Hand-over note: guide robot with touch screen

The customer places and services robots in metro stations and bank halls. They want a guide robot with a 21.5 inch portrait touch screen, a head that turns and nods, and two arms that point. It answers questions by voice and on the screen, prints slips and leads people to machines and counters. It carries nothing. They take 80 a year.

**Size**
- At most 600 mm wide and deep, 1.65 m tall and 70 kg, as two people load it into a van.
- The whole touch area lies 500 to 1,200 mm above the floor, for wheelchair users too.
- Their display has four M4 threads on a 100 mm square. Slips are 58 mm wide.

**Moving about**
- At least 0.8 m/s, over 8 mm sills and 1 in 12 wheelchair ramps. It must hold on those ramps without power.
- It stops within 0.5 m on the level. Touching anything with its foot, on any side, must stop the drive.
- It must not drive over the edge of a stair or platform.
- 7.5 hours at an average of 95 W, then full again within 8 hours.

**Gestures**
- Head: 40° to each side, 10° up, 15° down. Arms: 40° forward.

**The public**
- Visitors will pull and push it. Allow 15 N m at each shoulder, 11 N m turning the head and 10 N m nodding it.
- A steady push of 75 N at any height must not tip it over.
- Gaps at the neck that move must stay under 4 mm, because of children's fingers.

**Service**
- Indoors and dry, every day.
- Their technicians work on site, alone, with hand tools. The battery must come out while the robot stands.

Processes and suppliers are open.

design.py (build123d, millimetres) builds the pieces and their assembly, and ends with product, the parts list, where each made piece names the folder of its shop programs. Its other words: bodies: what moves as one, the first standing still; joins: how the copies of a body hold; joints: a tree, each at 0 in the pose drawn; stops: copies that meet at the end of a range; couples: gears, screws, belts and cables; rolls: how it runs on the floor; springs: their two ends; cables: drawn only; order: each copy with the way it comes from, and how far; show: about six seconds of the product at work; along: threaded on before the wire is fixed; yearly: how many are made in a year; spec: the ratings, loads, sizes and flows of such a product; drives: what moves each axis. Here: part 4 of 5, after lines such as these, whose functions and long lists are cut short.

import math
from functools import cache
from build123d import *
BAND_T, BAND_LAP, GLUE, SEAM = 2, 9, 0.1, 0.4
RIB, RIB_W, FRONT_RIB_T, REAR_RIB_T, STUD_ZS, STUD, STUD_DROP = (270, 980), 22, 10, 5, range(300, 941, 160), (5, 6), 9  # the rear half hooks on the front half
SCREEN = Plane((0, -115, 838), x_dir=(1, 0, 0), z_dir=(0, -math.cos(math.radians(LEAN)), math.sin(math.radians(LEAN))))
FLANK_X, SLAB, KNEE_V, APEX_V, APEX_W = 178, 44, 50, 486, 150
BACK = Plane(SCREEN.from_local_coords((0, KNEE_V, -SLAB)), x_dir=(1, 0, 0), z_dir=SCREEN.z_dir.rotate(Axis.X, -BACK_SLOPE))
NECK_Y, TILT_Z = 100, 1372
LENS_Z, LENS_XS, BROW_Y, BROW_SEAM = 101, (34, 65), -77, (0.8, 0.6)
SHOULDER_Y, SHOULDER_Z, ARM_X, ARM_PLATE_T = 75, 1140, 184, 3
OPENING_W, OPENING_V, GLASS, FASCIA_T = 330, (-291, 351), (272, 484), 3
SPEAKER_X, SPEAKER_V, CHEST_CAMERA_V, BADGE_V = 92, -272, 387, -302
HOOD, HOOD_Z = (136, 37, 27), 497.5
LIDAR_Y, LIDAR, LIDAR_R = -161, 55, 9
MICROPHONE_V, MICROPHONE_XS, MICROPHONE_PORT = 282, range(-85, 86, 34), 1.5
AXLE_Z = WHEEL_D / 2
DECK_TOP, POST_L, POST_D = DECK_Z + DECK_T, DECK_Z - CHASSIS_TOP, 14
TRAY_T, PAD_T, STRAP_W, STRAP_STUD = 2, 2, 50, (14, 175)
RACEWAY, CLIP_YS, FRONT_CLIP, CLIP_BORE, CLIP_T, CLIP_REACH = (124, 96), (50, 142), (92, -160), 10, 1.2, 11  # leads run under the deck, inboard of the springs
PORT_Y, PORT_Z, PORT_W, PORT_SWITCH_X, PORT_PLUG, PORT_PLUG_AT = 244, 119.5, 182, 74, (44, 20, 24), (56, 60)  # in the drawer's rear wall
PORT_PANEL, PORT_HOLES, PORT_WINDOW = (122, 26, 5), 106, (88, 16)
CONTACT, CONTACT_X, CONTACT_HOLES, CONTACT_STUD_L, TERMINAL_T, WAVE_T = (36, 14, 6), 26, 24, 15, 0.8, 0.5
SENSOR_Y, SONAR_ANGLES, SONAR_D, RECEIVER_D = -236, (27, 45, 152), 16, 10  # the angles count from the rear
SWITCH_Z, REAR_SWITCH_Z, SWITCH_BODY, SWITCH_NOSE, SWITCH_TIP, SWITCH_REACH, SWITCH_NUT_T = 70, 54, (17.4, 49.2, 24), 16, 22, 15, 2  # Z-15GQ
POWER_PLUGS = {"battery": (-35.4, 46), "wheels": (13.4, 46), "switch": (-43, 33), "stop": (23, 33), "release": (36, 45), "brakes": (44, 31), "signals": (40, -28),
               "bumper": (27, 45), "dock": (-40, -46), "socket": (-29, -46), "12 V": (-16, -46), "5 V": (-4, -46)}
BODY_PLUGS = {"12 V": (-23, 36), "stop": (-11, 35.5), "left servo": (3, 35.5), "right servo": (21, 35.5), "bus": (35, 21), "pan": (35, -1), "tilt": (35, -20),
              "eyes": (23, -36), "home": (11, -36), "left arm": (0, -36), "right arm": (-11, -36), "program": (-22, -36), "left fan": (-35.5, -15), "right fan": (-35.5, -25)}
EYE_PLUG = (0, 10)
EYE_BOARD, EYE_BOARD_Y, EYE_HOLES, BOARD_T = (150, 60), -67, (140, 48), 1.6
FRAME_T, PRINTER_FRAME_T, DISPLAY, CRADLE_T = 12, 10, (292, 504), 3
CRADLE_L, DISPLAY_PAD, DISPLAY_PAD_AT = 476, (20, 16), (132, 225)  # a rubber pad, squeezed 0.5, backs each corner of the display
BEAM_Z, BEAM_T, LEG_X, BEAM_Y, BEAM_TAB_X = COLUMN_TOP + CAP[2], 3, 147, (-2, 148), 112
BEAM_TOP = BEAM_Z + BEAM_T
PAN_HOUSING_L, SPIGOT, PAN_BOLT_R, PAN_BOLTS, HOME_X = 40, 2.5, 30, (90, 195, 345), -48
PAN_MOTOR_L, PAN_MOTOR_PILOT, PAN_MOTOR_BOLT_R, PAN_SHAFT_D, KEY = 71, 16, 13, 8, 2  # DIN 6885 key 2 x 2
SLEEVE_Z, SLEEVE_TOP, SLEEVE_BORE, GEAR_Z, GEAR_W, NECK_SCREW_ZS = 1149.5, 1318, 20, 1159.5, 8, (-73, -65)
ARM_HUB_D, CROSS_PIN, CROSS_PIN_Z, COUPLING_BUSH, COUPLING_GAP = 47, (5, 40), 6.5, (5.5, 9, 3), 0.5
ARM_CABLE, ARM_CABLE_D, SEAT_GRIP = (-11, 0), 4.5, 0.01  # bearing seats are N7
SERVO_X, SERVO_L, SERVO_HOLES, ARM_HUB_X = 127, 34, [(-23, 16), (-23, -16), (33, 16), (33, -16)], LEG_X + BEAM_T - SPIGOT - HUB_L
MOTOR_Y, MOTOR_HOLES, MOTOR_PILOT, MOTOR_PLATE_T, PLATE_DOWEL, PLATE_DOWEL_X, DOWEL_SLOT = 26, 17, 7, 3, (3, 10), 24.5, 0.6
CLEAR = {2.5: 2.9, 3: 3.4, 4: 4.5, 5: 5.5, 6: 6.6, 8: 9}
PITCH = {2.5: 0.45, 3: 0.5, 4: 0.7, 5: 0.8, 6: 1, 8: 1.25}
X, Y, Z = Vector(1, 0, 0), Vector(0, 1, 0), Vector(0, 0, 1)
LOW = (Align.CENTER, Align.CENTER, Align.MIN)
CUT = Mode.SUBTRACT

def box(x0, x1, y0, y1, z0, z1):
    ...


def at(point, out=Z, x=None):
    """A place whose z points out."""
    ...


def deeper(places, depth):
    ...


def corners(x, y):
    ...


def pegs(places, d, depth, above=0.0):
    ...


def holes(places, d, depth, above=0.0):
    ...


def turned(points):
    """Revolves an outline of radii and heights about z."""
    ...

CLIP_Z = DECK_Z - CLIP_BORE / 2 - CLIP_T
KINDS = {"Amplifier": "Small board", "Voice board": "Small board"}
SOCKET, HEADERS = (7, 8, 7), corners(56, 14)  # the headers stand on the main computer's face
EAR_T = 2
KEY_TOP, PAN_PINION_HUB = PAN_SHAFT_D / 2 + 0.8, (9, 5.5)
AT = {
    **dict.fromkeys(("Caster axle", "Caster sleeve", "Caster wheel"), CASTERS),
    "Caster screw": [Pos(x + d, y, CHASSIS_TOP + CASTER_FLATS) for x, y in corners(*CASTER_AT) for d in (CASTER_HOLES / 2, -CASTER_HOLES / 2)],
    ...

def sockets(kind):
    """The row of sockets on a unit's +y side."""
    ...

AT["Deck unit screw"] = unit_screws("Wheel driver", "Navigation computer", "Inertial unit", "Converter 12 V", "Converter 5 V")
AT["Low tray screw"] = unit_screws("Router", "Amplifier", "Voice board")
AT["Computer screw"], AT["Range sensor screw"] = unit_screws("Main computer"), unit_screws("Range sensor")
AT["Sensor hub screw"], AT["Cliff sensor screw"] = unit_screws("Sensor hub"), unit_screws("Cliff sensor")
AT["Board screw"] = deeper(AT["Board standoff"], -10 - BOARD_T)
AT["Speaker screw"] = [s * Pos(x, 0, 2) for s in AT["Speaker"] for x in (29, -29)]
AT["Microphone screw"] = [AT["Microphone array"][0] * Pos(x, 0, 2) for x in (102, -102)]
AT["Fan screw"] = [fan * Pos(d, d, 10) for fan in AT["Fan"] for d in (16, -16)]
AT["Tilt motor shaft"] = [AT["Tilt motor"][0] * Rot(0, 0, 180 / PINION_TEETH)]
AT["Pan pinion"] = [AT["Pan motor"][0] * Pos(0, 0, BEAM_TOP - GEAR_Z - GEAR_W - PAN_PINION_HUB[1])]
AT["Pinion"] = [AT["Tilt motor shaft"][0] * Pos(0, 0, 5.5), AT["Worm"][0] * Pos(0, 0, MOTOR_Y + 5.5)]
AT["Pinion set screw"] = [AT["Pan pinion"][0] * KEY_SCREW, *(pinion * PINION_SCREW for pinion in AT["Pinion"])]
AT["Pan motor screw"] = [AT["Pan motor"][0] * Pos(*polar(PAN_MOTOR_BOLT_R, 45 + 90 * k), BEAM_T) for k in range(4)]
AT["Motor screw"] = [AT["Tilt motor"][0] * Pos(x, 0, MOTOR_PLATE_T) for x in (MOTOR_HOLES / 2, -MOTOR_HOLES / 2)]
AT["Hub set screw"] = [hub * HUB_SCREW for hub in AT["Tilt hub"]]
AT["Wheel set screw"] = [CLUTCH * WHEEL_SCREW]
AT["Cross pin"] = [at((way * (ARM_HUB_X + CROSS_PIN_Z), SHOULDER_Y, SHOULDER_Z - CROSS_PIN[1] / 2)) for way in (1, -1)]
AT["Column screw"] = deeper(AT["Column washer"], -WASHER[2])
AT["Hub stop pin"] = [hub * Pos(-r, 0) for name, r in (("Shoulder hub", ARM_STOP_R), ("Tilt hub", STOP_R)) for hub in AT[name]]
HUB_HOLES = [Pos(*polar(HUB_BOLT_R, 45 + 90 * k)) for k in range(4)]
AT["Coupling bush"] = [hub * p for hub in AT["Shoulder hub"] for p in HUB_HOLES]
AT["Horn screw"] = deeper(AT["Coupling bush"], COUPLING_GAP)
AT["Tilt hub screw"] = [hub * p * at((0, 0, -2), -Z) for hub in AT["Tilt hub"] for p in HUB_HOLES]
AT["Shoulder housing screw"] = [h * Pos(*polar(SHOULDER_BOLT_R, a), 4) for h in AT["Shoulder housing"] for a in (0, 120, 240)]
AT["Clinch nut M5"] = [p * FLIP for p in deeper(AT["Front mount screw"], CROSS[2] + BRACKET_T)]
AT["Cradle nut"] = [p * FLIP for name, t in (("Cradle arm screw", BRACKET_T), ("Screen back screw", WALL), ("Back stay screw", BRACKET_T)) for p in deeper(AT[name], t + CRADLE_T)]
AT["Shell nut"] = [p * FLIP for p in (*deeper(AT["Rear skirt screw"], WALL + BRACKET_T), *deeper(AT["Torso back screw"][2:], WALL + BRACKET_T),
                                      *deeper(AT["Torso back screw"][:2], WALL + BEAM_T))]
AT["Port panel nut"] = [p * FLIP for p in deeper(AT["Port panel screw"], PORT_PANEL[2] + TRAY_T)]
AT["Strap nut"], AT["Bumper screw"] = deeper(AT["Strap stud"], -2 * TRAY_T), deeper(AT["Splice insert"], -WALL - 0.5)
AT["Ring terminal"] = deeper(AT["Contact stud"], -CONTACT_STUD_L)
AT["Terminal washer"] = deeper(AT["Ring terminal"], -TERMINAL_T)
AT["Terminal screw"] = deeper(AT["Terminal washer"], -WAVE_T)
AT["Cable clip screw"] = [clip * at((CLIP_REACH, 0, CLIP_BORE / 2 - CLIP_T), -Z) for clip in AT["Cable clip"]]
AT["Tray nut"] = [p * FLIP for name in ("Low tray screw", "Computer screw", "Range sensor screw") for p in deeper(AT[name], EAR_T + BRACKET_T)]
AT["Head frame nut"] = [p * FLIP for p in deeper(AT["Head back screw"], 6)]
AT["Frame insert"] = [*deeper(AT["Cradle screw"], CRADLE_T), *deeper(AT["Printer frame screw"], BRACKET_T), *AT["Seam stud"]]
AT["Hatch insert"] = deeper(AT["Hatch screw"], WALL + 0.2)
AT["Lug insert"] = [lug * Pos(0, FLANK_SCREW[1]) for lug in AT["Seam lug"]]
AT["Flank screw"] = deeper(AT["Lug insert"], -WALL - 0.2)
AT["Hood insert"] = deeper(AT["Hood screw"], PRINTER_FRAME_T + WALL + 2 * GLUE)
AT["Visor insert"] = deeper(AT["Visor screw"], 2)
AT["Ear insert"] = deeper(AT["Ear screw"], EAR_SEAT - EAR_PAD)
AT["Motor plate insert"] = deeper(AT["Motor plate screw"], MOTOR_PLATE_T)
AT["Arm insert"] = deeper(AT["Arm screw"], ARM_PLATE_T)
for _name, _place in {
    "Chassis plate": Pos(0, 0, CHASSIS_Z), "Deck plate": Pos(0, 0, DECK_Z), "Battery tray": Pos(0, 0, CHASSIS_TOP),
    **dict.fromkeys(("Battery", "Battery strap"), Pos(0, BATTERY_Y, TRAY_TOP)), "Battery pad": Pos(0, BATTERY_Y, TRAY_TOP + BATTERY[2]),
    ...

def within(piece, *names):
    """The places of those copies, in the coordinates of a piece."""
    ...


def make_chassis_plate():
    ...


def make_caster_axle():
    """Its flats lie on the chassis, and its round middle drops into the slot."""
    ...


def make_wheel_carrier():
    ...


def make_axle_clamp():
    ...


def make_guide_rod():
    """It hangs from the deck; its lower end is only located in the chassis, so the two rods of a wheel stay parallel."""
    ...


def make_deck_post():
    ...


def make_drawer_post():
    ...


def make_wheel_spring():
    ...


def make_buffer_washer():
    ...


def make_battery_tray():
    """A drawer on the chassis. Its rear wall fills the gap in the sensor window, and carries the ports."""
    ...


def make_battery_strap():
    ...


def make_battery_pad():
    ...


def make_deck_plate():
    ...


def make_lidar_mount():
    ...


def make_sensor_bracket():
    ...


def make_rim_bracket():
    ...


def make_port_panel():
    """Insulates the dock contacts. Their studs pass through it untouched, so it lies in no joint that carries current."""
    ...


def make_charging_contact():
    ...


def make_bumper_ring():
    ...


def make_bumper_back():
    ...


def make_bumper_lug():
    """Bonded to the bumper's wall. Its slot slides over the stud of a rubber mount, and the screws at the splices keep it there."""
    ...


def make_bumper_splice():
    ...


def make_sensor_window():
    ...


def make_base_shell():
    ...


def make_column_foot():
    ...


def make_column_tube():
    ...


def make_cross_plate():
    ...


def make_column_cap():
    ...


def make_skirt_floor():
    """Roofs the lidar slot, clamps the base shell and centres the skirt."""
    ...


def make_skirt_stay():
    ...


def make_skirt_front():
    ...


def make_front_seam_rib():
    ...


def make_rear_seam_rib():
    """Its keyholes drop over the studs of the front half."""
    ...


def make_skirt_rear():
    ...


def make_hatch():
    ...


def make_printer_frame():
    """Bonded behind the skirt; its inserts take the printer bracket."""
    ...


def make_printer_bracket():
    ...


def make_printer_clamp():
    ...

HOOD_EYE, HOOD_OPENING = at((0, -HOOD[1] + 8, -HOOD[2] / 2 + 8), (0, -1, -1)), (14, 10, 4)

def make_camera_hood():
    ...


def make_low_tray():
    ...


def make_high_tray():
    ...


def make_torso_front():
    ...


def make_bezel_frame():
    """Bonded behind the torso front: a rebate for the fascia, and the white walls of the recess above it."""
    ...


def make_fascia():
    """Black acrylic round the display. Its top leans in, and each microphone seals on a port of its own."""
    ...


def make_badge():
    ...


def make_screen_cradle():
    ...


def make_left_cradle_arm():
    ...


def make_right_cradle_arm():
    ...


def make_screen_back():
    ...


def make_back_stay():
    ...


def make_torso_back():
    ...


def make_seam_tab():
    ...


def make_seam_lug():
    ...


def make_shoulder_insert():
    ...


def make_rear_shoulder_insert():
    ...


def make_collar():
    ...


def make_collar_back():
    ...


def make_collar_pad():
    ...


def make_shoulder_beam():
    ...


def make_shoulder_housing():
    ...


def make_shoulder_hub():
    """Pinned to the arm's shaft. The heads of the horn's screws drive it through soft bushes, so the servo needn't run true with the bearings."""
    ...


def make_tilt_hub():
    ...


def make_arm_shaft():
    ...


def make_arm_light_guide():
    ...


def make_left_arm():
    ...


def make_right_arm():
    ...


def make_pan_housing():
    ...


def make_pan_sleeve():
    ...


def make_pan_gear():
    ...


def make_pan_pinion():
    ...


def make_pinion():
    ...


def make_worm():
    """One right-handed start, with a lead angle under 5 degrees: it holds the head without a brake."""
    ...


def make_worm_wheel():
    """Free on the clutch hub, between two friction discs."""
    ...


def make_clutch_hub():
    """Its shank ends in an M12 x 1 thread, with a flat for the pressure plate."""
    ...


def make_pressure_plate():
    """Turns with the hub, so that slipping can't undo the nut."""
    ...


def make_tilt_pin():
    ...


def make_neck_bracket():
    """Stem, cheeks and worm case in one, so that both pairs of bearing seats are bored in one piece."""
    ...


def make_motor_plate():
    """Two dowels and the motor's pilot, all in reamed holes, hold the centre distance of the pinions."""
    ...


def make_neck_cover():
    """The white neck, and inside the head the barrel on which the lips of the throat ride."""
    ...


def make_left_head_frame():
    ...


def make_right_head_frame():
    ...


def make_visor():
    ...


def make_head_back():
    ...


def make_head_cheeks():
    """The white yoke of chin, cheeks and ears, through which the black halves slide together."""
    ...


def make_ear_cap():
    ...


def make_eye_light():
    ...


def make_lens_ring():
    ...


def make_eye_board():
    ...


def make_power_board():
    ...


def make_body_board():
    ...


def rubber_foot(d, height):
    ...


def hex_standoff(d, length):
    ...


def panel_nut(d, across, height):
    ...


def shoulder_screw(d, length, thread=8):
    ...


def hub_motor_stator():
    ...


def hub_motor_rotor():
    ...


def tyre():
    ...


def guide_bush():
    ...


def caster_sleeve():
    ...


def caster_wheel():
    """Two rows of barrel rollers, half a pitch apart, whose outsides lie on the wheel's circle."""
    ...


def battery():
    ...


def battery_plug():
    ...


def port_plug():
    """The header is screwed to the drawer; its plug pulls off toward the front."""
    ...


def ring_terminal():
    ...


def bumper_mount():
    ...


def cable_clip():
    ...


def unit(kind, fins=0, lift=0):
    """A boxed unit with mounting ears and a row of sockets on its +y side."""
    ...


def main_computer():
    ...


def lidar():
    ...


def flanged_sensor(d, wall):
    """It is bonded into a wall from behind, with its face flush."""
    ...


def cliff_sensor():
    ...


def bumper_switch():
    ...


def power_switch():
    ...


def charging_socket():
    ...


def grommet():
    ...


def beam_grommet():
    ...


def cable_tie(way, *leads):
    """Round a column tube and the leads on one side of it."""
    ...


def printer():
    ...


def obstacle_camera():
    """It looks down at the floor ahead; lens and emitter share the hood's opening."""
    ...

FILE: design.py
def touch_display():
    with BuildPart() as part:
        with BuildSketch():
            RectangleRounded(*GLASS, 1)
        extrude(amount=-FASCIA_T - 0.5)
        with BuildSketch(Plane.XY.offset(-FASCIA_T - 0.5)):
            RectangleRounded(*DISPLAY, 4)
        extrude(amount=-22)
        add(box(-66, 66, -70, 70, CRADLE_T - SLAB, -20))  # controller case
        holes(within("Touch display", "Display screw"), 4, 11)
    return part.part


def speaker():
    with BuildPart() as part:
        with BuildSketch():
            RectangleRounded(68, 26, 6)
            with Locations((29, 0), (-29, 0)):
                Circle(1.6, mode=CUT)
        extrude(amount=2)
        with BuildSketch():
            RectangleRounded(45, 21, 8)
        extrude(amount=11, both=True)
    return part.part


def microphone_array():
    """Each capsule looks forward through a rubber boot."""
    capsules = [at((x, 0, -FRAME_T), -Z) for x in MICROPHONE_XS]
    with BuildPart() as part:
        Box(218, 22, 2, align=LOW)
        holes(within("Microphone array", "Microphone screw"), 3.2, 3)
        add(pegs(capsules, 7, FRAME_T))
        holes(capsules, 3, 2)
    return part.part


def chest_camera():
    with BuildPart() as part:
        turned([(0, -22), (8, -22), (8, -14), (5.95, -14), (5.95, 0), (4, 0), (3, -0.8), (0, -0.3)])
    return part.part


def camera(lenses, d, reach):
    with BuildPart() as part:
        with BuildSketch():
            RectangleRounded(max(lenses) - min(lenses) + 20, 26, 6)
            with Locations((0, 10), (0, -10)):
                Circle(1.2, mode=CUT)
        extrude(amount=-BOARD_T)
        add(pegs([Pos(x, 0) for x in lenses], d, 0, reach))
        holes([Pos(x, 0, reach) for x in lenses], 0.55 * d, 0.6)
    return part.part


def fan():
    with BuildPart() as part:
        with BuildSketch():
            RectangleRounded(40, 40, 3)
            Circle(18.5, mode=CUT)
            Circle(10)
            with PolarLocations(0, 2, 0, 180):
                Rectangle(38, 2)
            with GridLocations(32, 32, 2, 2):
                Circle(CLEAR[3] / 2, mode=CUT)
        extrude(amount=10)
    return part.part


def gear_motor():
    with BuildPart() as part:
        turned([(2.02, 2), (MOTOR_PILOT / 2 - 0.015, 2), (MOTOR_PILOT / 2 - 0.015, 0), (12.5, 0), (12.5, -22), (12.2, -22), (12.2, -50), (11, -50), (11, -58), (0, -58), (0, -6), (2.02, -6)])
        holes([Pos(x, 0) for x in (MOTOR_HOLES / 2, -MOTOR_HOLES / 2)], 3, 6)
    return part.part


def motor_shaft():
    with BuildPart() as part:
        turned([(0, -5.95), (2, -5.95), (2, 16.7), (1.7, 17), (0, 17)])
        add(box(1.5, 3, -3, 3, 5, 18), mode=CUT)
    return part.part


def planetary_motor():
    r, pilot = PAN_SHAFT_D / 2 + 0.02, PAN_MOTOR_PILOT / 2
    with BuildPart() as part:
        turned([(r, 2), (pilot, 2), (pilot, 0), (16, 0), (16, -34), (14, -34), (14, 8 - PAN_MOTOR_L), (13, 8 - PAN_MOTOR_L), (13, -PAN_MOTOR_L), (0, -PAN_MOTOR_L), (0, -6), (r, -6)])
        holes(deeper(within("Pan motor", "Pan motor screw"), BEAM_T), 3, 6)
    return part.part


def keyed_shaft():
    r = PAN_SHAFT_D / 2 - 0.01
    with BuildPart() as part:
        turned([(0, -5.95), (r, -5.95), (r, 19.5), (r - 0.5, 20), (0, 20)])
        add(box(0, KEY_TOP, 0.01 - KEY / 2, KEY / 2 - 0.01, 5, 18))
    return part.part


def shoulder_servo():
    with BuildPart() as part:
        with BuildSketch():
            with Locations((5, 0)):
                RectangleRounded(66, 41, 4)
        extrude(amount=-SERVO_L)
        holes([Pos(y, z) for y, z in SERVO_HOLES], CLEAR[3], SERVO_L)
        holes([Pos(0, 0)], 10.05, 6)
    return part.part


def servo_horn():
    top = ARM_HUB_X - COUPLING_GAP - SERVO_X
    with BuildPart() as part:
        turned([(0, -5.95), (5, -5.95), (5, 0.4), (15, 0.4), (15, top), (0, top)])
        holes(deeper(HUB_HOLES, -top), 3, top)
    return part.part


def home_switch():
    with BuildPart() as part:
        add([box(-5, 5, -11, 11, -24, 0), box(-5, 24, -5, 5, -24, GEAR_Z - 2 - BEAM_Z)])
        holes(within("Home switch", "Home switch screw"), 3, 11)
    return part.part


def tilt_encoder():
    with BuildPart() as part:
        with BuildSketch():
            with Locations((0, -3.5)):
                RectangleRounded(24, 27, 3)
            Circle(7.1, mode=CUT)
        extrude(amount=7)
        holes(within("Tilt encoder", "Encoder screw"), 3, 14)
    return part.part


def stop_button():
    with BuildPart() as part:
        turned([(0, -24), (10, -24), (10, -14), (11, -14), (11, 0), (15, 0), (15, 4), (11, 6), (11, 13), (20, 13), (20, 19), (14, 23), (0, 24)])
    return part.part


def stop_contact_block():
    with BuildPart() as part:
        add(box(-20, 20, -15, 15, -52, -14))
        holes([Pos(0, 0, -14)], 20, 10)
        add([box(x - 4, x + 4, y - 3, y + 3, -50, -42) for x, y in corners(10, 15)], mode=CUT)  # terminals
    return part.part


def release_button():
    with BuildPart() as part:
        turned([(0, -20), (4, -20), (4, -12), (6, -12), (6, 0), (8.5, 0), (8.5, 4), (5, 4), (5, 3), (0, 3)])
    return part.part


def touch_pad():
    with BuildPart() as part:
        with BuildSketch():
            SlotOverall(24.2, 10.2)
        extrude(amount=3)
    return part.part


def light_strip():
    with BuildPart() as part:
        Box(90, 8, 2, align=LOW)
    return part.part


def placed(name, piece):
    return [place * piece for place in AT[name]]


# ================================================================ harness
POWER, SIGNAL, DATA = "#b3261e plastic", "grey plastic", "black rubber"


def lead(d, finish, *way):
    """A cable along straight runs with round corners. A body's name among the corners carries those after it."""
    body, spots = "base", []
    for stop in way:
        if isinstance(stop, str):
            body = stop
        else:
            spots.append((body, Vector(stop)))
    runs = [(b - a).normalized() for (_, a), (_, b) in zip(spots, spots[1:])]
    through = [(*spots[0], runs[0])]
    for (body, corner), before, after in zip(spots[1:], runs, runs[1:]):
        reach = 3.3 * d * math.tan(math.radians(before.get_angle(after) / 2))
        through += [(body, corner - before * reach, before), (body, corner + after * reach, after)]
    through.append((*spots[-1], runs[-1]))
    return {"d": d, "finish": finish, "through": [stop for stop, last in zip(through, [None, *through]) if not last or (stop[1] - last[1]).length > 0.5]}


def pair(d, *way):
    """A red and a black wire side by side."""
    return [lead(d, finish, *(stop if isinstance(stop, str) else Vector(stop) + Vector(1, 1, 1) * side * d for stop in way)) for finish, side in ((POWER, 0.36), (DATA, -0.36))]


def bundle(count, d, *way):
    """Three or four wires side by side: supply, ground and the signals."""
    cores = ((POWER, (1, 1, 1)), (DATA, (1, -1, -1)), (SIGNAL, (-1, 1, -1)), (SIGNAL, (-1, -1, 1)))
    return [lead(d, finish, *(stop if isinstance(stop, str) else Vector(stop) + Vector(side) * d / 2 for stop in way)) for finish, side in cores[:count]]


def out_of(name, k, reach):
    """The floor of a unit's socket, and the first corner in front of it."""
    socket = AT[name][0] * sockets(KINDS.get(name, name))[k]
    return [(socket * Pos(0, y)).position for y in (-SOCKET[1] / 2, reach)]


def into(name, k, reach):
    return out_of(name, k, reach)[::-1]


def header(k, reach):
    return [(AT["Main computer"][0] * Pos(*HEADERS[k], z)).position for z in (10 + reach, 6)]


def power_plug(name, height, dx=0):
    return [(AT["Power board"][0] * Pos(*POWER_PLUGS[name]) * Pos(dx, 0, BOARD_T + z)).position for z in (height, 0)]


def body_plug(name, height, dy=0):
    return [(AT["Body board"][0] * Pos(*BODY_PLUGS[name]) * Pos(0, dy, BOARD_T + z)).position for z in (height, 0)]


def on_screen(*points):
    return [SCREEN.from_local_coords(point) for point in points]


def on_copy(name, k, *points):
    return [(AT[name][k] * Pos(point)).position for point in points]


def to_hub(k, height):
    """Up in front of a socket of the sensor hub, and in."""
    corner, floor = into("Sensor hub", k, 12)
    return [(corner.X, corner.Y, height), corner, floor]


def raceway(way, lane, *ys):
    """Places in one of the four lanes through the clips under the deck."""
    across, up = corners(2, 2)[lane]
    return [(way * (RACEWAY[0] + max(abs(y) - RACEWAY[1], 0) + across), y, CLIP_Z + up) for y in ys]


def switch_tail(k, end):
    """A terminal of a bumper switch, and the first corner behind it."""
    return on_copy("Bumper switch", k, *((0, 20 * end, -SWITCH_BODY[2] - 3 - d) for d in (0, 14)))


def rim_leads(way, first, chain, rear, side, front):
    """One side's three ultrasonic sensors in a chain, its three cliff sensors, and the stop circuit through its three bumper switches."""
    def sonar(k, y, reach):
        return on_copy("Ultrasonic sensor", first + k, (0, y, -14), (0, y, -reach))

    def cliff(k):
        return on_copy("Cliff sensor", first + k, (0, 6, 6), (0, 24, 6))
    turn, end = RACEWAY[1], CLIP_YS[1] + 16
    return [lead(2.5, DATA, *sonar(0, -3, 28), *sonar(1, -3, 28)[::-1]),
            lead(2.5, DATA, *sonar(1, 3, 26), *raceway(way, 0, end, turn, -turn, -end), *sonar(2, 3, 30)[::-1]),
            lead(2.5, DATA, *sonar(2, -3, 32), *to_hub(chain, 148)),
            lead(2.5, DATA, *cliff(0), *sided(way, (204, 162, 160)), *raceway(way, 2, end + 4, turn, -70), *sided(way, (84, -124, 160)), *to_hub(rear, 160)),
            lead(2.5, DATA, *cliff(1), *sided(way, (204, -162, 160)), *raceway(way, 2, -end - 4, -turn - 14), *sided(way, (96, -132, 153)), *to_hub(side, 153)),
            lead(2.5, DATA, *cliff(2), *to_hub(front, 144)),
            lead(2.5, SIGNAL, *switch_tail(first, 1), *sided(way, (190, 166, 150)), *raceway(way, 1, end, turn, -turn, -end), *sided(way, (190, -166, 150)), *switch_tail(first + 1, 1)[::-1]),
            lead(2.5, SIGNAL, *switch_tail(first + 1, -1), *sided(way, (184, -168, 140)), *raceway(way, 3, -end, -112),
                 *sided(way, *((FRONT_CLIP[0] + d, FRONT_CLIP[1] + d, CLIP_Z) for d in (16, -16))), *switch_tail(first + 2, 1)[::-1])]


def port_in(k):
    """A terminal on the port plug's header, and the last corner above it."""
    return on_copy("Port plug", 0, *((7 * k - 17.5, -6, PORT_PLUG[2] / 2 + d) for d in (16, 0)))


def port_out(k, z, *across):
    """From the port plug forward over the battery, and across. This bight lets the drawer out 120 mm, where a hand reaches its plugs."""
    x, y = PORT_PLUG_AT[0] + 7 * k - 17.5, 80 - 7 * k
    return [(x, PORT_Y - TRAY_T - PORT_PLUG[1], PORT_PLUG_AT[1]), (x, 196, PORT_PLUG_AT[1]), (x, 196, z), (x, y, z), *((u, y, z) for u in across)]


def upright(x, y, *heights):
    return [(x, y, z) for z in heights]


def sided(way, *points):
    return [(way * x, y, z) for x, y, z in points]


def arm_leads(hand, way, *inboard):
    """Supply, ground and the touch signal: to the light strip, and on to the pad."""
    hole = SHOULDER_Y + ARM_CABLE[0]
    return [*bundle(3, 1, f"{hand} arm", *sided(way, (188.2, 45.5, 1129), (189.5, 52, SHOULDER_Z), (189.5, hole, SHOULDER_Z), (174, hole, SHOULDER_Z), (174, 50, SHOULDER_Z)),
                    "base", *sided(way, (168, 44, 1092), (163, 0, 1092), (160, -4, 1150), (156, 20, 1198)), *inboard),
            *bundle(3, 1, f"{hand} arm", *sided(way, (189, 27, 1088), (190.2, 37, 1079), (190.2, 48, 1068), (191.3, 51, 1062)))]


CABLES = [
    # Battery, charging and switching
    lead(7, POWER, *on_copy("Battery plug", 0, (4, 10, 15), (4, 10, 57)), (-51, 78, 142), (-111, 78, 142), (-111, 126, 150), (-111, 126, 246), (-160, 112, 246), *power_plug("battery", 38)),
    lead(3, DATA, *on_copy("Battery plug", 0, (-10, 10, 15), (-10, 10, 48)), (-65, 30, 133), (98, 30, 133), (98, 122, 162), (106, 122, 180), (106, 122, 232), (84, 110, 232), (80, 80, 224),
         *into("Navigation computer", 8, 28)),
    *(lead(3, finish, *on_copy("Ring terminal", k, (0, 15, 2.2), (0, 15 + drop, 2.2)), *port_in(pole)) for finish, k, drop, pole in ((POWER, 0, 12, 2), (DATA, 1, 8, 3))),
    lead(4, POWER, *on_copy("Charging socket", 0, (0, 0, -18), (0, 0, -36)), (74, 212, 90), port_in(5)[1]),
    *pair(1.6, *on_copy("Power switch", 0, (0, 0, -17), (0, 0, -28)), (-40, 216, 98), (30, 222, 88), *port_in(1)),
    lead(3, POWER, *port_out(2, 164, -122), (-122, 114, 170), (-122, 114, 232), (-148, 70, 232), *power_plug("dock", 24, -2)),
    lead(3, DATA, *port_out(3, 160, -118), (-118, 108, 162), (-118, 108, 227), (-142, 70, 227), *power_plug("dock", 19, 2)),
    lead(4, POWER, *port_out(5, 170, -102), (-102, 117, 172), (-102, 117, 238), (-138, 84, 238), (-140, 40, 238), *power_plug("socket", 30)),
    *pair(1.6, *port_out(1, 155, -128), (-121, 121, 155), (-121, 121, 222), (-185, 90, 222), *power_plug("switch", 14)),
    # The stop circuit: one two-core lead from switch to switch round the bumper, and the stop button
    lead(2.5, SIGNAL, *power_plug("bumper", 22)[::-1], (-114, 104, 230), (-114, 104, 180), *raceway(-1, 3, 116, 158), (-184, 168, 140), *switch_tail(3, -1)[::-1]),
    lead(2.5, SIGNAL, *switch_tail(5, -1), *sided(1, (-30, -185, 52), (30, -185, 52)), *switch_tail(2, -1)[::-1]),
    lead(2.5, SIGNAL, *switch_tail(0, -1), (184, 168, 140), *raceway(1, 3, 158, 116), (128, 84, 150), *port_out(0, 150)[::-1]),
    lead(2.5, SIGNAL, *switch_tail(6, 1), (24, 203, 88), *port_in(0)),
    lead(3, SIGNAL, *on_copy("Stop contact block", 0, (-10, 12, -46), (-10, 40, -46)), (-92, 70, 1075), (-100, 12, 1060), *upright(-76, 12, 1000, 300), *power_plug("stop", 60)),
    lead(3, SIGNAL, *on_copy("Stop contact block", 0, (10, -12, -46), (10, -21, -46)), (-62, 162, 1168), (-62, 160, 1208), *body_plug("stop", 18)),
    lead(2.5, SIGNAL, *on_copy("Release button", 0, (0, 0, -20), (0, 0, -34)), (40, 128, 1100), (-70, 110, 1085), (-98, 50, 1064), (-98, 7, 1046), *upright(-73, 7, 1000, 300), *power_plug("release", 52)),
    lead(3.5, SIGNAL, *power_plug("signals", 32)[::-1], (-70, 42, 240), (70, 42, 240), *into("Navigation computer", 7, 32)),
    lead(2, "green plastic", *power_plug("socket", 14, 2)[::-1], (-162, -71, 223), (-134, -71, 223), (-134, -71, DECK_TOP + EAR_T + 2)),  # bonds ground to the deck
    # Drives
    lead(6, POWER, *out_of("Wheel driver", 4, 24), (-47.3, 64, 262), *power_plug("wheels", 54)),
    lead(3.5, SIGNAL, *out_of("Wheel driver", 3, 16), (-23.6, 72, 238), (-60, 54, 238), *power_plug("brakes", 30)),
    *(lead(6, DATA, f"{hand} carrier", *sided(way, (150, 0, AXLE_Z), (113, 0, AXLE_Z), (113, 32, AXLE_Z)), "base", *sided(way, (113, 62, 46), (113, 104, 56), (107, 106, 165), (107, 106, 284), (70, 80, 284)),
           (x, 50, 284), (x, 64, 213), *into("Wheel driver", k, 0)[1:]) for hand, way, k, x in (("left", 1, 0, 47.3), ("right", -1, 2, 0))),
    lead(3.5, DATA, *out_of("Wheel driver", 1, 16), (60, 70, 232), *into("Navigation computer", 6, 26)),
    # Converters
    lead(5, POWER, *out_of("Converter 12 V", 0, 17), (-118.8, -34, 248), *power_plug("12 V", 40)),
    lead(3.5, POWER, *out_of("Converter 5 V", 0, 14), (86.8, -40, 236), (-110, -28, 236), *power_plug("5 V", 28)),
    lead(3.5, POWER, *out_of("Converter 12 V", 5, 12), (-57.2, -39, 236), (-36, -18, 236), (62, -18, 216), *into("Navigation computer", 1, 24)),
    lead(3, POWER, *out_of("Converter 5 V", 1, 14), *into("Navigation computer", 0, 14.1)),
    lead(5, POWER, *out_of("Converter 12 V", 1, 18), (-106.5, -33, 250), (-68, 14, 320), (-68, 14, 1100), (-100, 14, 1135), (-89, 44, 1158), (-62, 54, 1158), (-62, 54, 1226), *body_plug("12 V", 36)),
    lead(4, POWER, *out_of("Converter 12 V", 2, 16), (-94.2, -35, 246), (-61, 8, 320), (-61, 8, 850), *into("Main computer", 0, 90)),
    lead(3, POWER, *out_of("Converter 12 V", 3, 15), (-81.8, -36, 246), (-92, 36, 300), *into("Router", 0, 70)),
    lead(3, POWER, *out_of("Router", 1, 14), (-12.2, 72, 408), (-51.2, 72, 440), (-51.2, 72, 540), *into("Amplifier", 2, 16)),
    lead(3, POWER, *out_of("Converter 5 V", 2, 12), (105, -42, 250), (95, 45, 380), (95, 45, 545), *into("Voice board", 0, 21)),
    lead(3.5, POWER, (-20, -86, 398), (-20, -40, 398), (-20, -40, 330), (-69.5, -37, 262), *into("Converter 12 V", 4, 14)),
    # Navigation sensors
    lead(3, DATA, (0, LIDAR_Y + LIDAR / 2, 203), (0, -108, 203), (52, -96, 216), (66, -50, 216), (76, -30, 222), *into("Navigation computer", 2, 34)),
    lead(2.5, DATA, *out_of("Inertial unit", 0, 14), (40, -84, 214), (60, -46, 226), (68, -20, 226), *into("Navigation computer", 3, 42)),
    lead(3.5, DATA, *to_hub(11, 156)[::-1], (100, -110, 156), *raceway(1, 3, -74, 70), (116, 122, 174), (116, 122, 226), (92, 122, 226), (88, 96, 220), *into("Navigation computer", 9, 20)),
    lead(2.5, DATA, *out_of("Range sensor", 0, 18), (26, -205, 150), *to_hub(6, 150)),
    *rim_leads(1, 0, 8, 10, 9, 7), *rim_leads(-1, 3, 3, 1, 2, 4),
    lead(2.5, DATA, *on_copy("Dock receiver", 0, (0, 0, -14), (0, 0, -30)), (40, 214, 100), *port_in(4)),
    lead(2.5, DATA, *port_out(4, 176), (-70, 90, 178), (-110, 92, 182), *raceway(-1, 3, 74, -74), (-100, -112, 163), *to_hub(0, 163)),
    lead(3.5, DATA, *on_copy("Obstacle camera", 0, (HOOD_EYE * Pos(0, -1, -10)).position), (0, -50, HOOD_Z), (30, -30, 440), (30, -30, 330), (76, -20, 280), (84, 25, 250), *into("Navigation computer", 4, 26)),
    lead(4, DATA, *out_of("Navigation computer", 5, 18), (92, 36, 290), *into("Router", 3, 60)),
    # Screen, printer, sound and speech
    lead(4, DATA, *out_of("Router", 2, 16), (12.2, 74, 406), (12.2, 74, 560), (37.3, 37, 660), *into("Main computer", 5, 60)),
    *(lead(d, finish, *on_screen((x, -70, -33), (x, -96, -33), (x, -104, -72)), (x, -30, 745), (x, 8, 790), (x, 8, 950), *into("Main computer", k, 44))
      for d, finish, x, k in ((4, POWER, -14, 2), (5, DATA, 0, 3))),
    lead(3.5, DATA, (16, -86, 454), (16, -50, 454), (16, -50, 430), (16, 6, 430), (16, 6, 950), *into("Main computer", 4, 44)),
    lead(3, DATA, *out_of("Amplifier", 1, 40), *into("Main computer", 1, 40)),
    lead(3.5, DATA, *out_of("Voice board", 1, 40), *into("Main computer", 6, 40)),
    *(wire for way, k in ((1, 0), (-1, 3)) for wire in pair(1.6, *on_screen(*sided(way, (SPEAKER_X, SPEAKER_V, -26), (SPEAKER_X, SPEAKER_V, -36), (24, -215, -35), (24, -112, -35), (24, -106, -62))), (way * 20, -36, 660), (way * 8, 12, 630),
           (way * 8 - 10, 50, 610), *into("Amplifier", k, 40))),
    lead(3, DATA, *on_screen((8, MICROPHONE_V, -17), (8, MICROPHONE_V, -60)), (8, 17, 1060), (8, 17, 640), *into("Voice board", 3, 60)),
    lead(3, DATA, *on_screen((0, CHEST_CAMERA_V, -29), (0, CHEST_CAMERA_V, -50)), *upright(52, 54, 1204, 1130), (70, 60, 1110), *header(1, 18)),
    # Shoulders
    lead(3, DATA, *header(3, 14)[::-1], (-55, 50, 1120), (-55, 50, 1228), (-44, 100, 1228), *body_plug("bus", 38)),
    *(lead(4, DATA, *sided(way, (110, SHOULDER_Y + 38, 1135), (110, 132, 1137), (134, 156, 1160), (134, 156, z)), *body_plug(f"{hand} servo", z - 1189.6)) for hand, way, z in (("left", 1, 1216), ("right", -1, 1210))),
    *arm_leads("left", 1, (90, 44, 1198), (-70, 42, 1198), *body_plug("left arm", 8)), *arm_leads("right", -1, (-125, 50, 1198), *body_plug("right arm", 8)),
    *pair(1.2, (94, 30, 1183), (84, 30, 1183), (60, 38, 1192), (-80, 38, 1192), (-110, 52, 1192), (-140, 70, 1200), *body_plug("left fan", 11)),
    *pair(1.2, (-120, 44, 1183), (-120, 52, 1183), (-124, 56, 1198), *body_plug("right fan", 8)),
    # Neck and head
    lead(3, DATA, *on_copy("Pan motor", 0, (13, 0, 4 - PAN_MOTOR_L), (28, 0, 4 - PAN_MOTOR_L)), (0, 130, BEAM_TOP + 60), *body_plug("pan", 50)),
    lead(2, SIGNAL, (HOME_X, NECK_Y - 11, 1160), (-47, 59, 1160), (-47, 59, 1201), *body_plug("home", 12)),
    lead(3, DATA, "neck", (-7, 68, 1431.5), (-7, 55, 1431.5), (-7, 66, 1390), (-5, 66, 1341), (-5, 97, 1341), (-5, 97, 1300), "base", (-5, 97, 1132), (-55, 58, 1132), (-55, 58, 1210), *body_plug("tilt", 20, -3)),
    lead(2, SIGNAL, "neck", (-17, 103, 1355), (-17, 103, 1346), (-4, 103, 1343), (-4, 103, 1300), "base", (-4, 103, 1126), (-48, 50, 1126), (-48, 50, 1216), *body_plug("tilt", 26, 3)),
    *bundle(4, 1.3, "head", (EYE_PLUG[0], NECK_Y + EYE_BOARD_Y, 1414), (0, 47, 1414), (0, 52, 1388), "neck", (-16, 56, 1360), (0, 64, 1336), (0, 95, 1336), (0, 95, 1300),
            "base", (0, 95, 1138), (-42, 55, 1138), (-42, 55, 1222), *body_plug("eyes", 32)),
    *(lead(3, DATA, "head", (x, NECK_Y + BROW_Y + 13 + BOARD_T, 1473), (x, 52, 1473), (side / 2, 50, 1440), (side / 2, 52, 1402), "neck", (side, 56, 1366), (5, 60, z), (5, y, z), (5, y, 1300),
           "base", (5, y, low), (way * 56, 70, 1061), *header(k, 20)[1:]) for x, side, y, z, low, way, k in ((sum(LENS_XS) / 2, 32, 97, 1337, 1110, 1, 0), (0, -28, 103, 1343, 1120, -1, 2))),
]


# ================================================================ words of the product
HUB_MOTOR = "brushless hub servo motor 6.5 inch, 24 V 200 W, 5 N m rated, 12 N m peak, with Hall sensors, 1024-line encoder and spring-applied brake 4 N m, 24 V 8 W"
CASTER = "double-row omni wheel 82 x 36, 40 kg, polyurethane rollers, on ball bearings and a sleeve for a 12 mm axle"
PAN_MOTOR = "32 mm planetary DC gear motor 12 V 7 W, 139:1, 1.2 N m, gearhead for 4.5 N m, 8 mm keyed shaft, with encoder and suppression capacitors"
TILT_MOTOR = "25 mm DC gear motor 12 V 7 W, 20:1, 0.2 N m, with encoder and suppression capacitors"
SERVO = "RS485 bus servo 12 V, 200:1, 2 N m rated, 6 N m peak, with 12-bit magnetic encoder"
ENCODER = "hollow-shaft magnetic encoder, 12 bit, 5 V, 8 mm bore"
BEARING_6806 = "sealed ball bearing 6806-2RS, 30 x 42 x 7"


def made(material, finish, *names):
    return {name: {"folder": name.lower().replace(" ", "_"), "material": material, "finish": finish} for name in names}


def bought(name, finish, grams, **more):
    return {"bought": name, "finish": finish, "grams": grams, **more}


def standard(size, *names):
    return {name: {"bought": size} for name in names}


def thread(d, pitch, low, high, male=False):
    return {"male": male, "d": d, "pitch": pitch, "from": [0, 0, high], "to": [0, 0, low]}


def standoff_threads(d, length):
    return [thread(d, PITCH[d], -d - 2, 0, True), thread(d, PITCH[d], length - 2.5 * d, length)]

def female(piece, screws, d, start, depth):
    """The tapped holes of a bought unit, which begin so far under the heads of its screws."""
    return [{"male": False, "d": d, "pitch": PITCH[d], "from": (place * Pos(0, 0, -start)).position, "to": (place * Pos(0, 0, -start - depth)).position}
            for place in within(piece, screws) if place.position.length < 100]


def n(name, *numbers):
    """Those copies of a piece, or all of them."""
    return [f"{name}-{k}" for k in numbers or range(1, len(AT[name]) + 1)]


def every(*names):
    return [copy for name in names for copy in n(name)]


def share(k, count, *names):
    """The copies of those pieces that belong to the k-th of so many like units."""
    return [copy for name in names for size in [len(AT[name]) // count] for copy in n(name)[(k - 1) * size:k * size]]


def joined(how, copies, hosts):
    """Joins copies to their hosts, an equal share to each."""
    return [[copy, hosts[k * len(hosts) // len(copies)], how] for k, copy in enumerate(copies)]


def place_of(copy):
    name, _, number = copy.rpartition("-")
    return AT[name][int(number) - 1]


def put(copies, way=Z, travel=40):
    return {"put": copies, "from": list(way), "travel": travel}


def drive_in(copies, travel=25, sign=1):
    """Steps that bring fasteners in along their own axes, those that lie alike together."""
    ways = {}
    for copy in copies:
        ways.setdefault(tuple(round(sign * v, 4) for v in Plane(place_of(copy)).z_dir), []).append(copy)
    return [put(alike, way, travel) for way, alike in ways.items()]


def bearing_in(name, k, way, travel=20):
    return put([f"{name} outer-{k}", f"{name} inner-{k}"], way, travel)


def group(name, first, steps, way, travel):
    """Builds a group on the bench, and puts it in, straight or along a path."""
    bench = {"group": name, "steps": [{"put": [first] if isinstance(first, str) else first}, *steps]}
    return [bench, put([f"@{name}"], way, travel) if travel else {"put": [f"@{name}"], "path": way}]


HANDS = ((1, "left", X), (2, "right", -X))
OUT, UP_BACK = SCREEN.z_dir, BACK.z_dir


def wheel_unit(k, hand):
    rods = (2 * k - 1, 2 * k)
    return group(f"{hand} wheel unit", f"Wheel carrier-{k}", [
        put(n("Guide bush", *rods), Z, 60), put(share(k, 2, "Guide bush screw")), put(n("Wheel spring", *rods)),
        *(step for r in rods for step in group(f"rod {r}", f"Guide rod-{r}", [put(n("Buffer washer", r + 4), -Z, 95)], Z, 170)),
        put(n("Buffer washer", *rods), -Z, 10)], Z, 100)


def hub_motor(k, out):
    return [{"put": share(k, 2, "Hub motor stator", "Hub motor rotor", "Tyre"), "path": [[0, 0, -70], list(out * 150)]}, put(n("Axle clamp", k), -Z, 60), put(share(k, 2, "Axle clamp screw"), -Z, 70)]


def bumper_switch_in(k):
    out = Plane(AT["Bumper switch"][k - 1]).z_dir
    return [*group(f"bumper switch {k}", f"Bumper switch-{k}", [put(n("Inner switch nut", k), out, 25)], -out, 25), put(n("Outer switch nut", k), out, 25)]


def rim_unit(k):
    return group(f"rim unit {k}", f"Rim bracket-{k}", [*bumper_switch_in(k), *drive_in(n("Cliff sensor", k)), *drive_in(share(k, 6, "Cliff sensor screw"))], Z, 40)


def arm_unit(k, hand, out):
    """A tube through the empty inboard seat backs the inner ring while the shaft is pressed in. A sleeve on both rings then presses the inboard bearing, with arm and housing in a nest."""
    return [put(n("Shoulder housing", k), out), *drive_in(share(k, 2, "Shoulder housing screw")), bearing_in("Shoulder bearing", 2 * k, out),
            *group(f"{hand} arm", f"{hand.title()} arm-1", [
                put(share(k, 2, "Arm insert"), -out), put(n("Touch pad", k), -out), put(n("Arm shaft", k), -out), *drive_in(share(k, 2, "Arm screw")), put(n("Cable bush", k), -out),
                *group(f"{hand} arm light", f"Arm light guide-{k}", [put(n("Arm light strip", k), out)], -out, 60)], out, 70),
            bearing_in("Shoulder bearing", 2 * k - 1, -out, 30)]


def shoulder_drive(k, hand, out):
    """All of it comes from inboard, as the arm covers the outside of the beam's leg."""
    return [*drive_in(share(k, 2, "Servo standoff")),
            *group(f"{hand} hub", f"Shoulder hub-{k}", [put(n("Hub stop pin", k), out), put(share(k, 2, "Coupling bush"), -out)], -out, 40), put(n("Cross pin", k), -Z, 50),
            *group(f"{hand} servo", share(k, 2, "Shoulder servo", "Servo horn"), drive_in(share(k, 2, "Horn screw")), -out, 40), *drive_in(share(k, 2, "Servo screw"), 45)]


DRAWER_ORDER = [
    put(n("Port panel nut"), -Y, 10), *bumper_switch_in(7), put(n("Strap stud"), -Z, 15), put(every("Power switch", "Charging socket"), Y), put(every("Socket nut", "Port plug"), -Y, 25),
    *group("port", "Port panel-1", [put(n("Charging contact"), Y), put(every("Contact screw", "Contact stud", "Dock receiver"), -Y, 25)], Y, 40), put(every("Port panel screw", "Port plug screw"), Y),
    *(put(n(name), -Y, 15) for name in ("Ring terminal", "Terminal washer", "Terminal screw")),
    put(n("Battery"), Z, 100), *group("strap", "Battery strap-1", [put(n("Battery pad"), -Z, 100)], Z, 100), put(n("Strap nut"), Z, 100), put(n("Battery plug"), Y, 12)]
BASE_ORDER = [
    {"put": ["Chassis plate-1"]}, *(step for k in (1, 2, 3, 4) for step in group(f"caster {k}", f"Caster axle-{k}", [put(share(k, 4, "Caster sleeve", "Caster wheel"), X, 60)], Z, 60)),
    put(n("Caster screw")), put(every("Bumper mount", "Drawer stud")), put(n("Bumper stud")), *(step for k in range(1, 7) for step in rim_unit(k)), put(n("Rim bracket screw")),
    *group("range sensor", "Sensor bracket-1", [put(n("Tray nut", 11, 12), Y, 10), put(n("Range sensor"), -Y), put(n("Range sensor screw"), -Y)], Z, 40), put(n("Sensor bracket screw")),
    *(step for k, hand, _ in HANDS for step in wheel_unit(k, hand)), put(every("Deck post", "Drawer post")), put(n("Chassis screw"), -Z),
    *group("deck", "Deck plate-1", [
        *group("column", "Column foot-1", [put(n("Column tube")), put(n("Column cap")), put(n("Cross plate", 1, 2, 3, 4), -Y), put(n("Cross plate", 5, 6, 7, 8, 9), Y)], Z, 40),
        put(n("Column washer"), -Z), put(n("Column screw"), -Z), *group("lidar", "Lidar mount-1", [put(n("Lidar")), put(n("Lidar screw"), -Z)], -Z, 70), put(n("Lidar mount screw"), -Z), put(n("Deck grommet")),
        put(every("Sensor hub", "Cable clip"), -Z), put(every("Sensor hub screw", "Cable clip screw"), -Z)], Z, 40),
    put(n("Rod washer")), put(n("Deck screw")),  # with the deck clamped down on the wheel springs
    put(every("Inertial unit", "Converter 12 V", "Converter 5 V")), put(n("Board standoff", 1, 2, 3, 4) + n("Shell standoff")),
    *group("base shell", "Base shell-1", group("window", "Sensor window-1", drive_in(n("Ultrasonic sensor"), sign=-1), -Z, 60), Z, 1120),
    *group("skirt floor", "Skirt floor-1", drive_in(n("Shell nut", 1, 2)), Z, 960), put(n("Skirt floor screw")),
    *(put(n(name), Z, 70) for name in ("Wheel driver", "Navigation computer", "Power board")), put(n("Deck unit screw") + n("Board screw", 1, 2, 3, 4), Z, 70), *hub_motor(1, X), *hub_motor(2, -X),
    *group("drawer", "Battery tray-1", DRAWER_ORDER, Y, 440), put(n("Battery tray screw"), Y, 70),
    *group("bumper", "Bumper ring-1", [put(n("Bumper lug", 2, 4), Y), *(step for k, hand, out in HANDS for step in group(
        f"{hand} splice", f"Bumper splice-{k}", drive_in(share(k, 2, "Splice insert")), -out, 40))], -Y, 360),
    *group("bumper back", "Bumper back-1", [put(n("Bumper lug", 1, 3), -Y)], Y, 220), *drive_in(n("Bumper screw"))]
SHOULDER_ORDER = [
    *group("high tray", "High tray-1", [put(n("Tray nut", 7, 8, 9, 10), -Y)], Y, 40), put(n("Rear mount screw", 5, 6, 7, 8), Y),
    *group("beam", "Shoulder beam-1", [
        *drive_in(n("Shell nut", 7, 8), 8), put(n("Beam grommet")), put(n("Pan housing")), put(n("Pan housing screw")), bearing_in("Pan bearing", 1, -Z), bearing_in("Pan bearing", 2, Z),
        *(step for stage in (arm_unit, shoulder_drive) for hand in HANDS for step in stage(*hand)),
        put(every("Pan motor", "Pan motor shaft")), *drive_in(n("Pan motor screw")), put(n("Pan pinion"), -Z), *drive_in(n("Pinion set screw", 1), 10), put(n("Fan") + n("Board standoff", 5, 6, 7, 8)), put(n("Fan screw")), put(n("Body board")),
        put(n("Board screw", 5, 6, 7, 8))], Z, 80), put(n("Beam screw")),
    put(n("Pan sleeve"), Z, 150), *group("pan gear", "Pan gear-1", [put(every("Pan stop pin", "Home magnet"))], -Z, 40), *drive_in(n("Pan gear screw"), 15),
    put(n("Home switch"), -Z), put(n("Home switch screw"), Z, 15)]
HEAD_ORDER = [
    *group("head", "Neck bracket-1", [
        put(n("Motor plate insert"), Y), {"put": ["Worm bearing outer-1", "Worm bearing inner-1"], "path": [[0, 9, 0], [0, 0, 35]]}, put(n("Worm"), Y, 70), bearing_in("Worm bearing", 2, Y, 30),
        *group("tilt motor", "Motor plate-1", [put(n("Motor plate dowel"), -Y), put(every("Tilt motor", "Tilt motor shaft"), -Y), *drive_in(n("Motor screw")), put(n("Pinion", 1), Y),
                                               *drive_in(n("Pinion set screw", 2), 10)], Y, 70),
        put(n("Motor plate screw"), Y), put(n("Pinion", 2), Y), *drive_in(n("Pinion set screw", 3), 10),
        put(every("Tilt encoder", "Encoder rotor"), -Y, 50), put(n("Encoder screw"), -X),
        *group("clutch", "Clutch hub-1", [put([copy], X) for copy in ("Friction disc-1", "Worm wheel-1", "Friction disc-2", "Pressure plate-1", "Disc spring-1", "Clutch nut-1")],
               [[0, 0, -7.5], [0, -60, 0]], None),  # the nut is set with a torque wrench on the wheel
        *group("tilt pin", "Tilt pin-1", [bearing_in("Tilt bearing", 1, X, 30)], X, 100),  # pressed on to a depth stop, with the pin standing on the anvil
        bearing_in("Tilt bearing", 2, -X, 30),  # by a sleeve on both rings, with the pin's far end and the far cheek on the anvil
        *(step for k, hand, out in HANDS for step in group(f"{hand} head frame", f"{hand.title()} head frame-1", [
            put(share(k, 2, "Head frame nut"), -Y, 10), put(n("Tilt hub", k), -out), *drive_in(share(k, 2, "Tilt hub screw")), put(n("Hub stop pin", k + 2), -out)], out, 40)),
        *drive_in(every("Hub set screw", "Wheel set screw"), 40),
        put(n("Neck cover"), -Z, 70), put(n("Head cheeks"), -Z, 200),
        *group("face", "Visor-1", [put(every("Visor insert", "Eye light"), Y), put(n("Lens ring"), -Y), put(every("Eye board", "Binocular camera", "Face camera"), Y),
                                   put(every("Eye board screw", "Camera screw"), Y)], -Y, 90), put(n("Visor screw"), Y, 140),
        *group("head back", "Head back-1", drive_in(n("Ear insert")), Y, 140), put(n("Head back screw"), Y, 60), *drive_in(n("Ear screw")), *drive_in(n("Ear cap"))], Z, 50),
    put(n("Neck screw"), Y)]
COVER_ORDER = [
    *({"put": [tie], "in_place": "tied"} for tie in every("Power cable tie", "Data cable tie")),
    *group("skirt front", "Skirt front-1", [
        *group("printer frame", "Printer frame-1", [put(n("Frame insert", 7, 8, 9, 10), Y)], Y, 200),
        *(step for k in (1, 2) for step in group(f"seam rib {k}", f"Front seam rib-{k}", [put(n("Frame insert")[5 + 5 * k:10 + 5 * k], Y), put(share(k, 2, "Seam stud"), Y)], Y, 40)),
        *group("hood", "Camera hood-1", [put(n("Hood insert"), Y), {"put": ["Obstacle camera-1"], "path": [[0, 4.3, 4.3], [0, 40, 0]]}], -Y, 20), put(n("Hood screw"), Y),
        *(step for k in (1, 2) for step in group(f"printer bracket {k}", f"Printer bracket-{k}", drive_in(n("Clinch nut M5", k, k + 2)), Y, 160)), put(n("Printer frame screw"), Y),
        put(n("Printer"), -Y, 70), put(n("Printer clamp"), Y, 140), put(n("Printer clamp screw"), Y)], -Y, 300), put(n("Front mount screw", 1, 2, 3, 4), Y),
    *group("screen", "Torso front-1", [
        *group("bezel", "Bezel frame-1", [put(n("Frame insert", 1, 2, 3, 4, 5, 6), -OUT)], -OUT, 170), put(n("Fascia"), OUT), put(n("Badge"), OUT), put(n("Chest camera"), -OUT),
        put(n("Shoulder insert", 1), X), put(n("Shoulder insert", 2), -X), put(n("Seam tab", 1), -X), put(n("Seam tab", 2), X), put(n("Collar"), Z, 70), put(n("Collar pad"), Z, 40),
        *(step for k, hand, out in HANDS for step in group(f"{hand} lug", f"Seam lug-{k}", drive_in(n("Lug insert", k)), -out, 40)),
        put(every("Speaker", "Microphone array"), -OUT), put(every("Speaker screw", "Microphone screw"), -OUT),
        *group("cradle", "Screen cradle-1", [
            put(every("Cradle nut", "Display pad"), OUT), put(n("Touch display"), OUT, 60), put(n("Display screw"), -OUT),
            *(step for k, hand, _ in HANDS for step in group(f"{hand} cradle arm", f"{hand.title()} cradle arm-1", drive_in(n("Clinch nut M5", k + 4, k + 6)), -OUT, 40)),
            put(n("Cradle arm screw"), -OUT)], -OUT, 170), put(n("Cradle screw"), -OUT), put(n("Screen back"), -OUT, 200), put(n("Screen back screw"), -OUT),
        *(step for k in (1, 2) for step in group(f"back stay {k}", f"Back stay-{k}", drive_in(n("Shell nut", k + 4), 8), -OUT, 40)), put(n("Back stay screw"), -OUT)], -Y, 400),
    put(n("Front mount screw", 5, 6, 7, 8), Y),
    *group("low tray", "Low tray-1", [put(n("Tray nut", 1, 2, 3, 4, 5, 6), -Y)], Y, 40),
    *group("skirt stay", "Skirt stay-1", drive_in(n("Shell nut", 3, 4), 8), Y, 60), put(n("Rear mount screw", 1, 2, 3, 4, 9, 10), Y),
    put(every("Router", "Amplifier", "Voice board", "Main computer"), Y), put(every("Low tray screw", "Computer screw"), Y),
    *group("rear skirt", "Skirt rear-1", [*drive_in(n("Hatch insert")), put(n("Rear seam rib"), -Y)], [[0, 0, STUD_DROP], [0, 260, 0]], None),
    *drive_in(n("Rear skirt screw")), put(n("Hatch"), Y), *drive_in(n("Hatch screw")),
    *group("torso back", "Torso back-1", [put(every("Stop button", "Release button"), -UP_BACK, 50), put(every("Stop button nut", "Release button nut"), UP_BACK, 50),
                                          put(n("Stop contact block"), UP_BACK), put(n("Seam tab", 3, 5), -X), put(n("Seam tab", 4, 6), X), put(n("Collar back"), Z, 70),
                                          put(n("Rear shoulder insert", 1), X), put(n("Rear shoulder insert", 2), -X)], Y, 200), *drive_in(every("Torso back screw", "Flank screw"))]

if __name__ == "__main__":
    assembly = Compound(children=[
        *placed("Chassis plate", make_chassis_plate()),  # Chassis plate
        *placed("Caster axle", make_caster_axle()),  # Caster axle
        *placed("Wheel carrier", make_wheel_carrier()),  # Wheel carrier
        *placed("Axle clamp", make_axle_clamp()),  # Axle clamp
        *placed("Guide rod", make_guide_rod()),  # Guide rod
        *placed("Deck post", make_deck_post()),  # Deck post
        *placed("Drawer post", make_drawer_post()),  # Drawer post
        *placed("Wheel spring", make_wheel_spring()),  # Wheel spring
        *placed("Buffer washer", make_buffer_washer()),  # Buffer washer
        *placed("Battery tray", make_battery_tray()),  # Battery tray
        *placed("Battery strap", make_battery_strap()),  # Battery strap
        *placed("Battery pad", make_battery_pad()),  # Battery pad
        *placed("Deck plate", make_deck_plate()),  # Deck plate
        *placed("Lidar mount", make_lidar_mount()),  # Lidar mount
        *placed("Sensor bracket", make_sensor_bracket()),  # Sensor bracket
        *placed("Rim bracket", make_rim_bracket()),  # Rim bracket
        *placed("Port panel", make_port_panel()),  # Port panel
        *placed("Charging contact", make_charging_contact()),  # Charging contact
        *placed("Bumper ring", make_bumper_ring()),  # Bumper ring
        *placed("Bumper back", make_bumper_back()),  # Bumper back
        *placed("Bumper lug", make_bumper_lug()),  # Bumper lug
        *placed("Bumper splice", make_bumper_splice()),  # Bumper splice
        *placed("Sensor window", make_sensor_window()),  # Sensor window
        *placed("Base shell", make_base_shell()),  # Base shell
        *placed("Power board", make_power_board()),  # Power board
        *placed("Column foot", make_column_foot()),  # Column foot
        *placed("Column tube", make_column_tube()),  # Column tube
        *placed("Cross plate", make_cross_plate()),  # Cross plate
        *placed("Column cap", make_column_cap()),  # Column cap
        *placed("Skirt floor", make_skirt_floor()),  # Skirt floor
        *placed("Skirt stay", make_skirt_stay()),  # Skirt stay
        *placed("Skirt front", make_skirt_front()),  # Skirt front
        *placed("Skirt rear", make_skirt_rear()),  # Skirt rear
        *placed("Front seam rib", make_front_seam_rib()),  # Front seam rib
        *placed("Rear seam rib", make_rear_seam_rib()),  # Rear seam rib
        *placed("Hatch", make_hatch()),  # Hatch
        *placed("Printer frame", make_printer_frame()),  # Printer frame
        *placed("Printer bracket", make_printer_bracket()),  # Printer bracket
        *placed("Printer clamp", make_printer_clamp()),  # Printer clamp
        *placed("Camera hood", make_camera_hood()),  # Camera hood
        *placed("Low tray", make_low_tray()),  # Low tray
        *placed("High tray", make_high_tray()),  # High tray
        *placed("Torso front", make_torso_front()),  # Torso front
        *placed("Bezel frame", make_bezel_frame()),  # Bezel frame
        *placed("Fascia", make_fascia()),  # Fascia
        *placed("Badge", make_badge()),  # Badge
        *placed("Screen cradle", make_screen_cradle()),  # Screen cradle
        *placed("Left cradle arm", make_left_cradle_arm()),  # Left cradle arm
        *placed("Right cradle arm", make_right_cradle_arm()),  # Right cradle arm
        *placed("Screen back", make_screen_back()),  # Screen back
        *placed("Back stay", make_back_stay()),  # Back stay
        *placed("Torso back", make_torso_back()),  # Torso back
        *placed("Seam tab", make_seam_tab()),  # Seam tab
        *placed("Seam lug", make_seam_lug()),  # Seam lug
        *placed("Shoulder insert", make_shoulder_insert()),  # Shoulder insert
        *placed("Rear shoulder insert", make_rear_shoulder_insert()),  # Rear shoulder insert
        *placed("Collar", make_collar()),  # Collar
        *placed("Collar back", make_collar_back()),  # Collar back
        *placed("Collar pad", make_collar_pad()),  # Collar pad
        *placed("Shoulder beam", make_shoulder_beam()),  # Shoulder beam
        *placed("Body board", make_body_board()),  # Body board
        *placed("Shoulder housing", make_shoulder_housing()),  # Shoulder housing
        *placed("Shoulder hub", make_shoulder_hub()),  # Shoulder hub
        *placed("Arm shaft", make_arm_shaft()),  # Arm shaft
        *placed("Arm light guide", make_arm_light_guide()),  # Arm light guide
        *placed("Left arm", make_left_arm()),  # Left arm
        *placed("Right arm", make_right_arm()),  # Right arm
        *placed("Pan housing", make_pan_housing()),  # Pan housing
        *placed("Pan sleeve", make_pan_sleeve()),  # Pan sleeve
        *placed("Pan gear", make_pan_gear()),  # Pan gear
        *placed("Pan pinion", make_pan_pinion()),  # Pan pinion
        *placed("Pinion", make_pinion()),  # Pinion
        *placed("Neck bracket", make_neck_bracket()),  # Neck bracket
        *placed("Neck cover", make_neck_cover()),  # Neck cover
        *placed("Worm", make_worm()),  # Worm
        *placed("Worm wheel", make_worm_wheel()),  # Worm wheel
        *placed("Clutch hub", make_clutch_hub()),  # Clutch hub
        *placed("Pressure plate", make_pressure_plate()),  # Pressure plate
        *placed("Tilt pin", make_tilt_pin()),  # Tilt pin
        *placed("Tilt hub", make_tilt_hub()),  # Tilt hub
        *placed("Motor plate", make_motor_plate()),  # Motor plate
        *placed("Left head frame", make_left_head_frame()),  # Left head frame
        *placed("Right head frame", make_right_head_frame()),  # Right head frame
        *placed("Visor", make_visor()),  # Visor
        *placed("Head back", make_head_back()),  # Head back
        *placed("Head cheeks", make_head_cheeks()),  # Head cheeks
        *placed("Ear cap", make_ear_cap()),  # Ear cap
        *placed("Eye light", make_eye_light()),  # Eye light
        *placed("Eye board", make_eye_board()),  # Eye board
        *placed("Lens ring", make_lens_ring()),  # Lens ring
        *placed("Hub motor stator", hub_motor_stator()),  # Hub motor stator
        *placed("Hub motor rotor", hub_motor_rotor()),  # Hub motor rotor
        *placed("Tyre", tyre()),  # Tyre
        *placed("Guide bush", guide_bush()),  # Guide bush
        *placed("Caster sleeve", caster_sleeve()),  # Caster sleeve
        *placed("Caster wheel", caster_wheel()),  # Caster wheel
        *placed("Battery", battery()),  # Battery
        *placed("Battery plug", battery_plug()),  # Battery plug
        *placed("Port plug", port_plug()),  # Port plug
        *placed("Contact stud", hex_standoff(4, CONTACT_STUD_L)),  # Contact stud
        *placed("Ring terminal", ring_terminal()),  # Ring terminal
        *placed("Lidar", lidar()),  # Lidar
        *placed("Range sensor", unit("Range sensor")),  # Range sensor
        *placed("Ultrasonic sensor", flanged_sensor(SONAR_D, BAND_T + 0.4)),  # Ultrasonic sensor
        *placed("Dock receiver", flanged_sensor(RECEIVER_D, PORT_PANEL[2])),  # Dock receiver
        *placed("Cliff sensor", cliff_sensor()),  # Cliff sensor
        *placed("Bumper switch", bumper_switch()),  # Bumper switch
        *placed("Inner switch nut", panel_nut(12, 14, SWITCH_NUT_T)),  # Inner switch nut
        *placed("Outer switch nut", panel_nut(12, 14, SWITCH_NUT_T)),  # Outer switch nut
        *placed("Bumper mount", bumper_mount()),  # Bumper mount
        *placed("Bumper stud", shoulder_screw(*STUD, 5)),  # Bumper stud
        *placed("Drawer stud", shoulder_screw(STUD[0], TRAY_T + 0.5, 5)),  # Drawer stud
        *placed("Sensor hub", unit("Sensor hub")),  # Sensor hub
        *placed("Power switch", power_switch()),  # Power switch
        *placed("Charging socket", charging_socket()),  # Charging socket
        *placed("Socket nut", panel_nut(12, 15, 3)),  # Socket nut
        *placed("Cable clip", cable_clip()),  # Cable clip
        *placed("Deck grommet", grommet()),  # Deck grommet
        *placed("Beam grommet", beam_grommet()),  # Beam grommet
        *placed("Power cable tie", cable_tie(-1, (-28, 4), (-36, 2), (-33, -3))),  # Power cable tie
        *placed("Data cable tie", cable_tie(-1, (-32, 8), (-54, -2))),  # Data cable tie
        *placed("Wheel driver", unit("Wheel driver", 9)),  # Wheel driver
        *placed("Navigation computer", unit("Navigation computer", 7, 7)),  # Navigation computer
        *placed("Inertial unit", unit("Inertial unit")),  # Inertial unit
        *placed("Converter 12 V", unit("Converter 12 V", 5)),  # Converter 12 V
        *placed("Converter 5 V", unit("Converter 5 V", 4)),  # Converter 5 V
        *placed("Main computer", main_computer()),  # Main computer
        *placed("Router", unit("Router")),  # Router
        *placed("Amplifier", unit("Small board")),  # Amplifier
        *placed("Voice board", unit("Small board")),  # Voice board
        *placed("Printer", printer()),  # Printer
        *placed("Obstacle camera", obstacle_camera()),  # Obstacle camera
        *placed("Touch display", touch_display()),  # Touch display
        *placed("Display pad", rubber_foot(*DISPLAY_PAD)),  # Display pad
        *placed("Speaker", speaker()),  # Speaker
        *placed("Microphone array", microphone_array()),  # Microphone array
        *placed("Chest camera", chest_camera()),  # Chest camera
        *placed("Stop button", stop_button()),  # Stop button
